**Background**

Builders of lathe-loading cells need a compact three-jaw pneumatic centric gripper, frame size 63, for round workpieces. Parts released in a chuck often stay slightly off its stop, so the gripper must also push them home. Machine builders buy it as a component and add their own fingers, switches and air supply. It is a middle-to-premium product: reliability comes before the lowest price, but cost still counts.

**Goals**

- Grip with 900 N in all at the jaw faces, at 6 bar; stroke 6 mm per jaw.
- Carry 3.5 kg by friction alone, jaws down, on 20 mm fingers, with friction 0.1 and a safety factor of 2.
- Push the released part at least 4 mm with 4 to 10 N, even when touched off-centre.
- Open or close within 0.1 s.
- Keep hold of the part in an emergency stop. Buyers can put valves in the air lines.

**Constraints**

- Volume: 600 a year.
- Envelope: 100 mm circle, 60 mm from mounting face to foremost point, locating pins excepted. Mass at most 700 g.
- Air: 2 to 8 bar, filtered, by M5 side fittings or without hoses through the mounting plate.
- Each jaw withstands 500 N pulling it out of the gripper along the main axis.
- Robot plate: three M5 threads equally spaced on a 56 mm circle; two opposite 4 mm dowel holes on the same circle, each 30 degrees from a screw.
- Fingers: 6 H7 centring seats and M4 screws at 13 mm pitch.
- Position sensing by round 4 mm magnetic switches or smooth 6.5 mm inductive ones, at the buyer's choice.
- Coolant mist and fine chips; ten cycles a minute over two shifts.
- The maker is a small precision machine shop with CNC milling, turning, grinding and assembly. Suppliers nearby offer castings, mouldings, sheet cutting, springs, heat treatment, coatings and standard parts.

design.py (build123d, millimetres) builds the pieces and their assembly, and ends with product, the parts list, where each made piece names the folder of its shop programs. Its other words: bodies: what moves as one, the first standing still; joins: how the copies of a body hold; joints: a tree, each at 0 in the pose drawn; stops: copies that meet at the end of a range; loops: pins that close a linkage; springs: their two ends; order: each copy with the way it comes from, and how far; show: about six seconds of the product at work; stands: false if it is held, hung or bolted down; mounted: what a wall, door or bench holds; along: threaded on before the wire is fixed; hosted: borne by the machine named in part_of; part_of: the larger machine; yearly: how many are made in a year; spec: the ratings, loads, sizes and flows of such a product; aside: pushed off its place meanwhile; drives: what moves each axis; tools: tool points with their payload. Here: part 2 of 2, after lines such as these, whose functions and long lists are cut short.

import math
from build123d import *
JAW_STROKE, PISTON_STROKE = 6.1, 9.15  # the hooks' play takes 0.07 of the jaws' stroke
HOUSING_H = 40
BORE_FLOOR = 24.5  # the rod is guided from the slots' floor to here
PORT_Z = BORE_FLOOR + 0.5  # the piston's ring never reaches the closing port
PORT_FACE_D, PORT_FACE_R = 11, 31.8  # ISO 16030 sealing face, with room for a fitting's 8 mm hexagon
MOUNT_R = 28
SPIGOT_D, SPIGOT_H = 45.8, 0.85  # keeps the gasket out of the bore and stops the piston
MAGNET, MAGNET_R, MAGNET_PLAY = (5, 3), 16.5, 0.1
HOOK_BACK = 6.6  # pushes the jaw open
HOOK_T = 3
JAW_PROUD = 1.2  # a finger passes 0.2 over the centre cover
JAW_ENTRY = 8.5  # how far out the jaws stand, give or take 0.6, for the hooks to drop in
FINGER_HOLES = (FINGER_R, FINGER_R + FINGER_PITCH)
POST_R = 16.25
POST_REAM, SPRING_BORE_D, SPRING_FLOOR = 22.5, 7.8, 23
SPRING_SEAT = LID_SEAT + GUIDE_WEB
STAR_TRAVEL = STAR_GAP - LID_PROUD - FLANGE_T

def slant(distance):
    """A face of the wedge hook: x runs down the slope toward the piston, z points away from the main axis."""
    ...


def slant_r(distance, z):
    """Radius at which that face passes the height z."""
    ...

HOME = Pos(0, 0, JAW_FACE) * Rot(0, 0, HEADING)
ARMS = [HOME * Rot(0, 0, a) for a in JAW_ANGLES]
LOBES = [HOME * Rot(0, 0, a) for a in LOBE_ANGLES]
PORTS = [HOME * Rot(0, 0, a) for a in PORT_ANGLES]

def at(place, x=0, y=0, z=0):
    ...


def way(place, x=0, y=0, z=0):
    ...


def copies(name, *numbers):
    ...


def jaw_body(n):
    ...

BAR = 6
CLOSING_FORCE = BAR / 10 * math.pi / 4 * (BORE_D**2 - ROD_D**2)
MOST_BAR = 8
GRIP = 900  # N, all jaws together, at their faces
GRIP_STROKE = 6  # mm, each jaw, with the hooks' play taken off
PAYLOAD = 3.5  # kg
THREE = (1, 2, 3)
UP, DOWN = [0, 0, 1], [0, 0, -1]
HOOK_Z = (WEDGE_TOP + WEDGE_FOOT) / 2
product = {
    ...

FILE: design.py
    "loops": [
        {"between": [f"jaw {n}", "piston"], "type": "slot", "at": at(arm, slant_r(HOOK_BACK - HOOK_T / 2, HOOK_Z), 0, HOOK_Z), "axis": way(arm, y=1), "along": way(arm, *slant(0).x_dir)}
        for n, arm in zip(THREE, ARMS)
    ],
    "stops": [
        {"joint": "piston", "at": 0, "between": ["Piston-1", "Rear cover-1"]},
        {"joint": "piston", "at": PISTON_STROKE, "between": ["Piston-1", "Housing-1"]},
        {"joint": "star", "at": 0, "between": ["Post-1", "Centre cover-1"]},
        {"joint": "star", "at": STAR_TRAVEL, "between": ["Pressure star-1", "Post bush-1"]},
    ],
    "springs": [
        {"copy": f"Star spring-{n}", "from": ["star", at(lobe, POST_R, 0, SPRING_SEAT)], "to": ["housing", at(lobe, POST_R, 0, SPRING_FLOOR)]}
        for n, lobe in zip(THREE, LOBES)
    ],
    # The only supply is air, 2 to 8 bar, from a 5/2 valve outside; hoses, fingers and 24 V switches are the user's.
    "drives": [{"joint": "piston", "by": ["Housing-1", "Piston-1"], "rated": round(CLOSING_FORCE), "peak": round(CLOSING_FORCE * MOST_BAR / BAR), "speed": 250}],
    "tools": [{"on": "Jaw-1", "at": at(ARMS[0], sum(FINGER_HOLES) / 2, 0, -JAW_PROUD), "payload_kg": PAYLOAD}],  # the three jaws share the payload
    "order": [
        {"put": ["Housing-1"]},
        {"put": ["Rod ring-1"], "from": UP, "travel": 25},
        *[
            step
            for n, arm in zip(THREE, ARMS)
            for step in (
                {"group": f"jaw {n}", "steps": [
                    {"put": [f"Jaw-{n}"]},
                    {"put": copies("Centring sleeve", 2 * n - 1, 2 * n), "from": DOWN, "travel": 8},
                    {"put": [f"Cam spring-{n}"], "from": UP, "travel": 10},
                    {"put": [f"Switch cam-{n}"], "from": UP, "travel": 10},
                    {"put": [f"Cam screw-{n}"], "from": way(arm, x=1), "travel": 15},
                ]},
                {"put": [f"@jaw {n}"], "from": way(arm, x=1), "travel": 40},
            )
        ],
        {"group": "wedge", "steps": [{"put": ["Wedge-1"]}, {"put": ["Spring pin-1"], "from": UP, "travel": 8}]},
        # The jaws stand 2 mm proud of the arms' ends. The rod enters its guide, the hooks drop in behind the jaws' lips, and one straight push draws the jaws home
        {"put": ["@wedge"], "from": DOWN, "travel": 45, "aside": {copy: way(arm, x=JAW_ENTRY) for n, arm in zip(THREE, ARMS) for copy in jaw_body(n)}},
        {"group": "piston", "steps": [
            {"put": ["Piston-1"]},
            {"put": copies("Magnet", 1, 2), "from": DOWN, "travel": 6},
            {"put": ["Piston ring-1"], "from": UP, "travel": 8},
        ]},
        {"put": ["@piston"], "from": UP, "travel": 15},
        {"put": ["Sealing washer-1"], "from": UP, "travel": 10},
        {"put": ["Piston screw-1"], "from": UP, "travel": 20},
        {"put": copies("Dowel", 1, 2), "from": UP, "travel": 10},
        {"put": ["Gasket-1"], "from": UP, "travel": 12},
        {"put": ["Rear cover-1"], "from": UP, "travel": 12},
        {"put": copies("Rear cover screw", *THREE), "from": UP, "travel": 15},
        {"put": copies("Port plug", 1, 2), "from": UP, "travel": 10},
        {"put": copies("Port ring", 1, 2), "from": UP, "travel": 6},
        {"put": copies("Star spring", *THREE), "from": DOWN, "travel": 28},
        # The free springs hold the posts 5 mm clear of their bores; they are steered in as the centre cover is pressed on
        {"put": copies("Post", *THREE), "from": DOWN, "travel": 22},
        {"group": "centre cover", "steps": [{"put": ["Centre cover-1"]}, {"put": copies("Post bush", *THREE), "from": DOWN, "travel": 6}]},
        {"put": ["@centre cover"], "from": DOWN, "travel": 12},
        {"put": copies("Centre cover screw", *THREE), "from": DOWN, "travel": 10},
        *[
            step
            for n, arm in zip(THREE, ARMS)
            for step in (
                {"put": [f"Sensor bracket-{n}"], "from": way(arm, x=1), "travel": 15},
                {"put": copies("Bracket screw", 2 * n - 1, 2 * n), "from": way(arm, x=1), "travel": 20},
            )
        ],
        # The star's arms cover the mounting screws, so it goes on last; its screws are tightened while it is pressed in
        {"put": copies("Mounting screw", *THREE), "from": DOWN, "travel": 65},
        {"put": ["Pressure star-1"], "from": DOWN, "travel": 10},
        {"put": copies("Star screw", *THREE), "from": DOWN, "travel": 10},
    ],
    "show": [
        {"move": {"piston": PISTON_STROKE}, "seconds": 1},
        {"move": {"star": STAR_TRAVEL}, "seconds": 1},
        {"move": {"piston": 0}, "seconds": 1},
        {"move": {"piston": PISTON_STROKE}, "seconds": 1},
        {"move": {"star": 0}, "seconds": 0.8},
        {"move": {"piston": 0}, "seconds": 1.2},
    ],
    "stands": False,
    "mounted": ["Rear cover-1", *copies("Mounting screw", *THREE)],
    "part_of": "industrial robot",
    "spec": {
        "grams": 600,
        "mates": [["Housing-1", "M5"], ["Rear cover-1", f"PCD {2 * MOUNT_R}"], ["Jaw-1", "M4"]],
        "work": [{"drive": "piston", "by": "fluid", "out": "jaw 1", "travel": GRIP_STROKE, "newtons": GRIP, "rated": round(CLOSING_FORCE)}],
        "loads": [{"on": "Jaw-1", "newtons": 500, "way": DOWN, "at": at(ARMS[0], sum(FINGER_HOLES) / 2, 0, -JAW_PROUD)}, {"in": "Housing-1", "bar": MOST_BAR}],
        "flows": [
            {"of": "air", "bar": BAR, "in": at(PORTS[0], PORT_FACE_R - 1, 0, PORT_Z), "out": at(HOME, -MAGNET_R, 0, BORE_FLOOR + PISTON_STROKE / 2), "open": {"piston": 0}, "bore": 1.5},
            {"of": "air", "bar": BAR, "in": at(PORTS[1], PORT_FACE_R - 1, 0, PORT_Z), "out": at(HOME, -MAGNET_R, 0, HOUSING_H - SPIGOT_H - PISTON_STROKE / 2), "open": {"piston": PISTON_STROKE}, "bore": 1.5},
        ],
    },
}
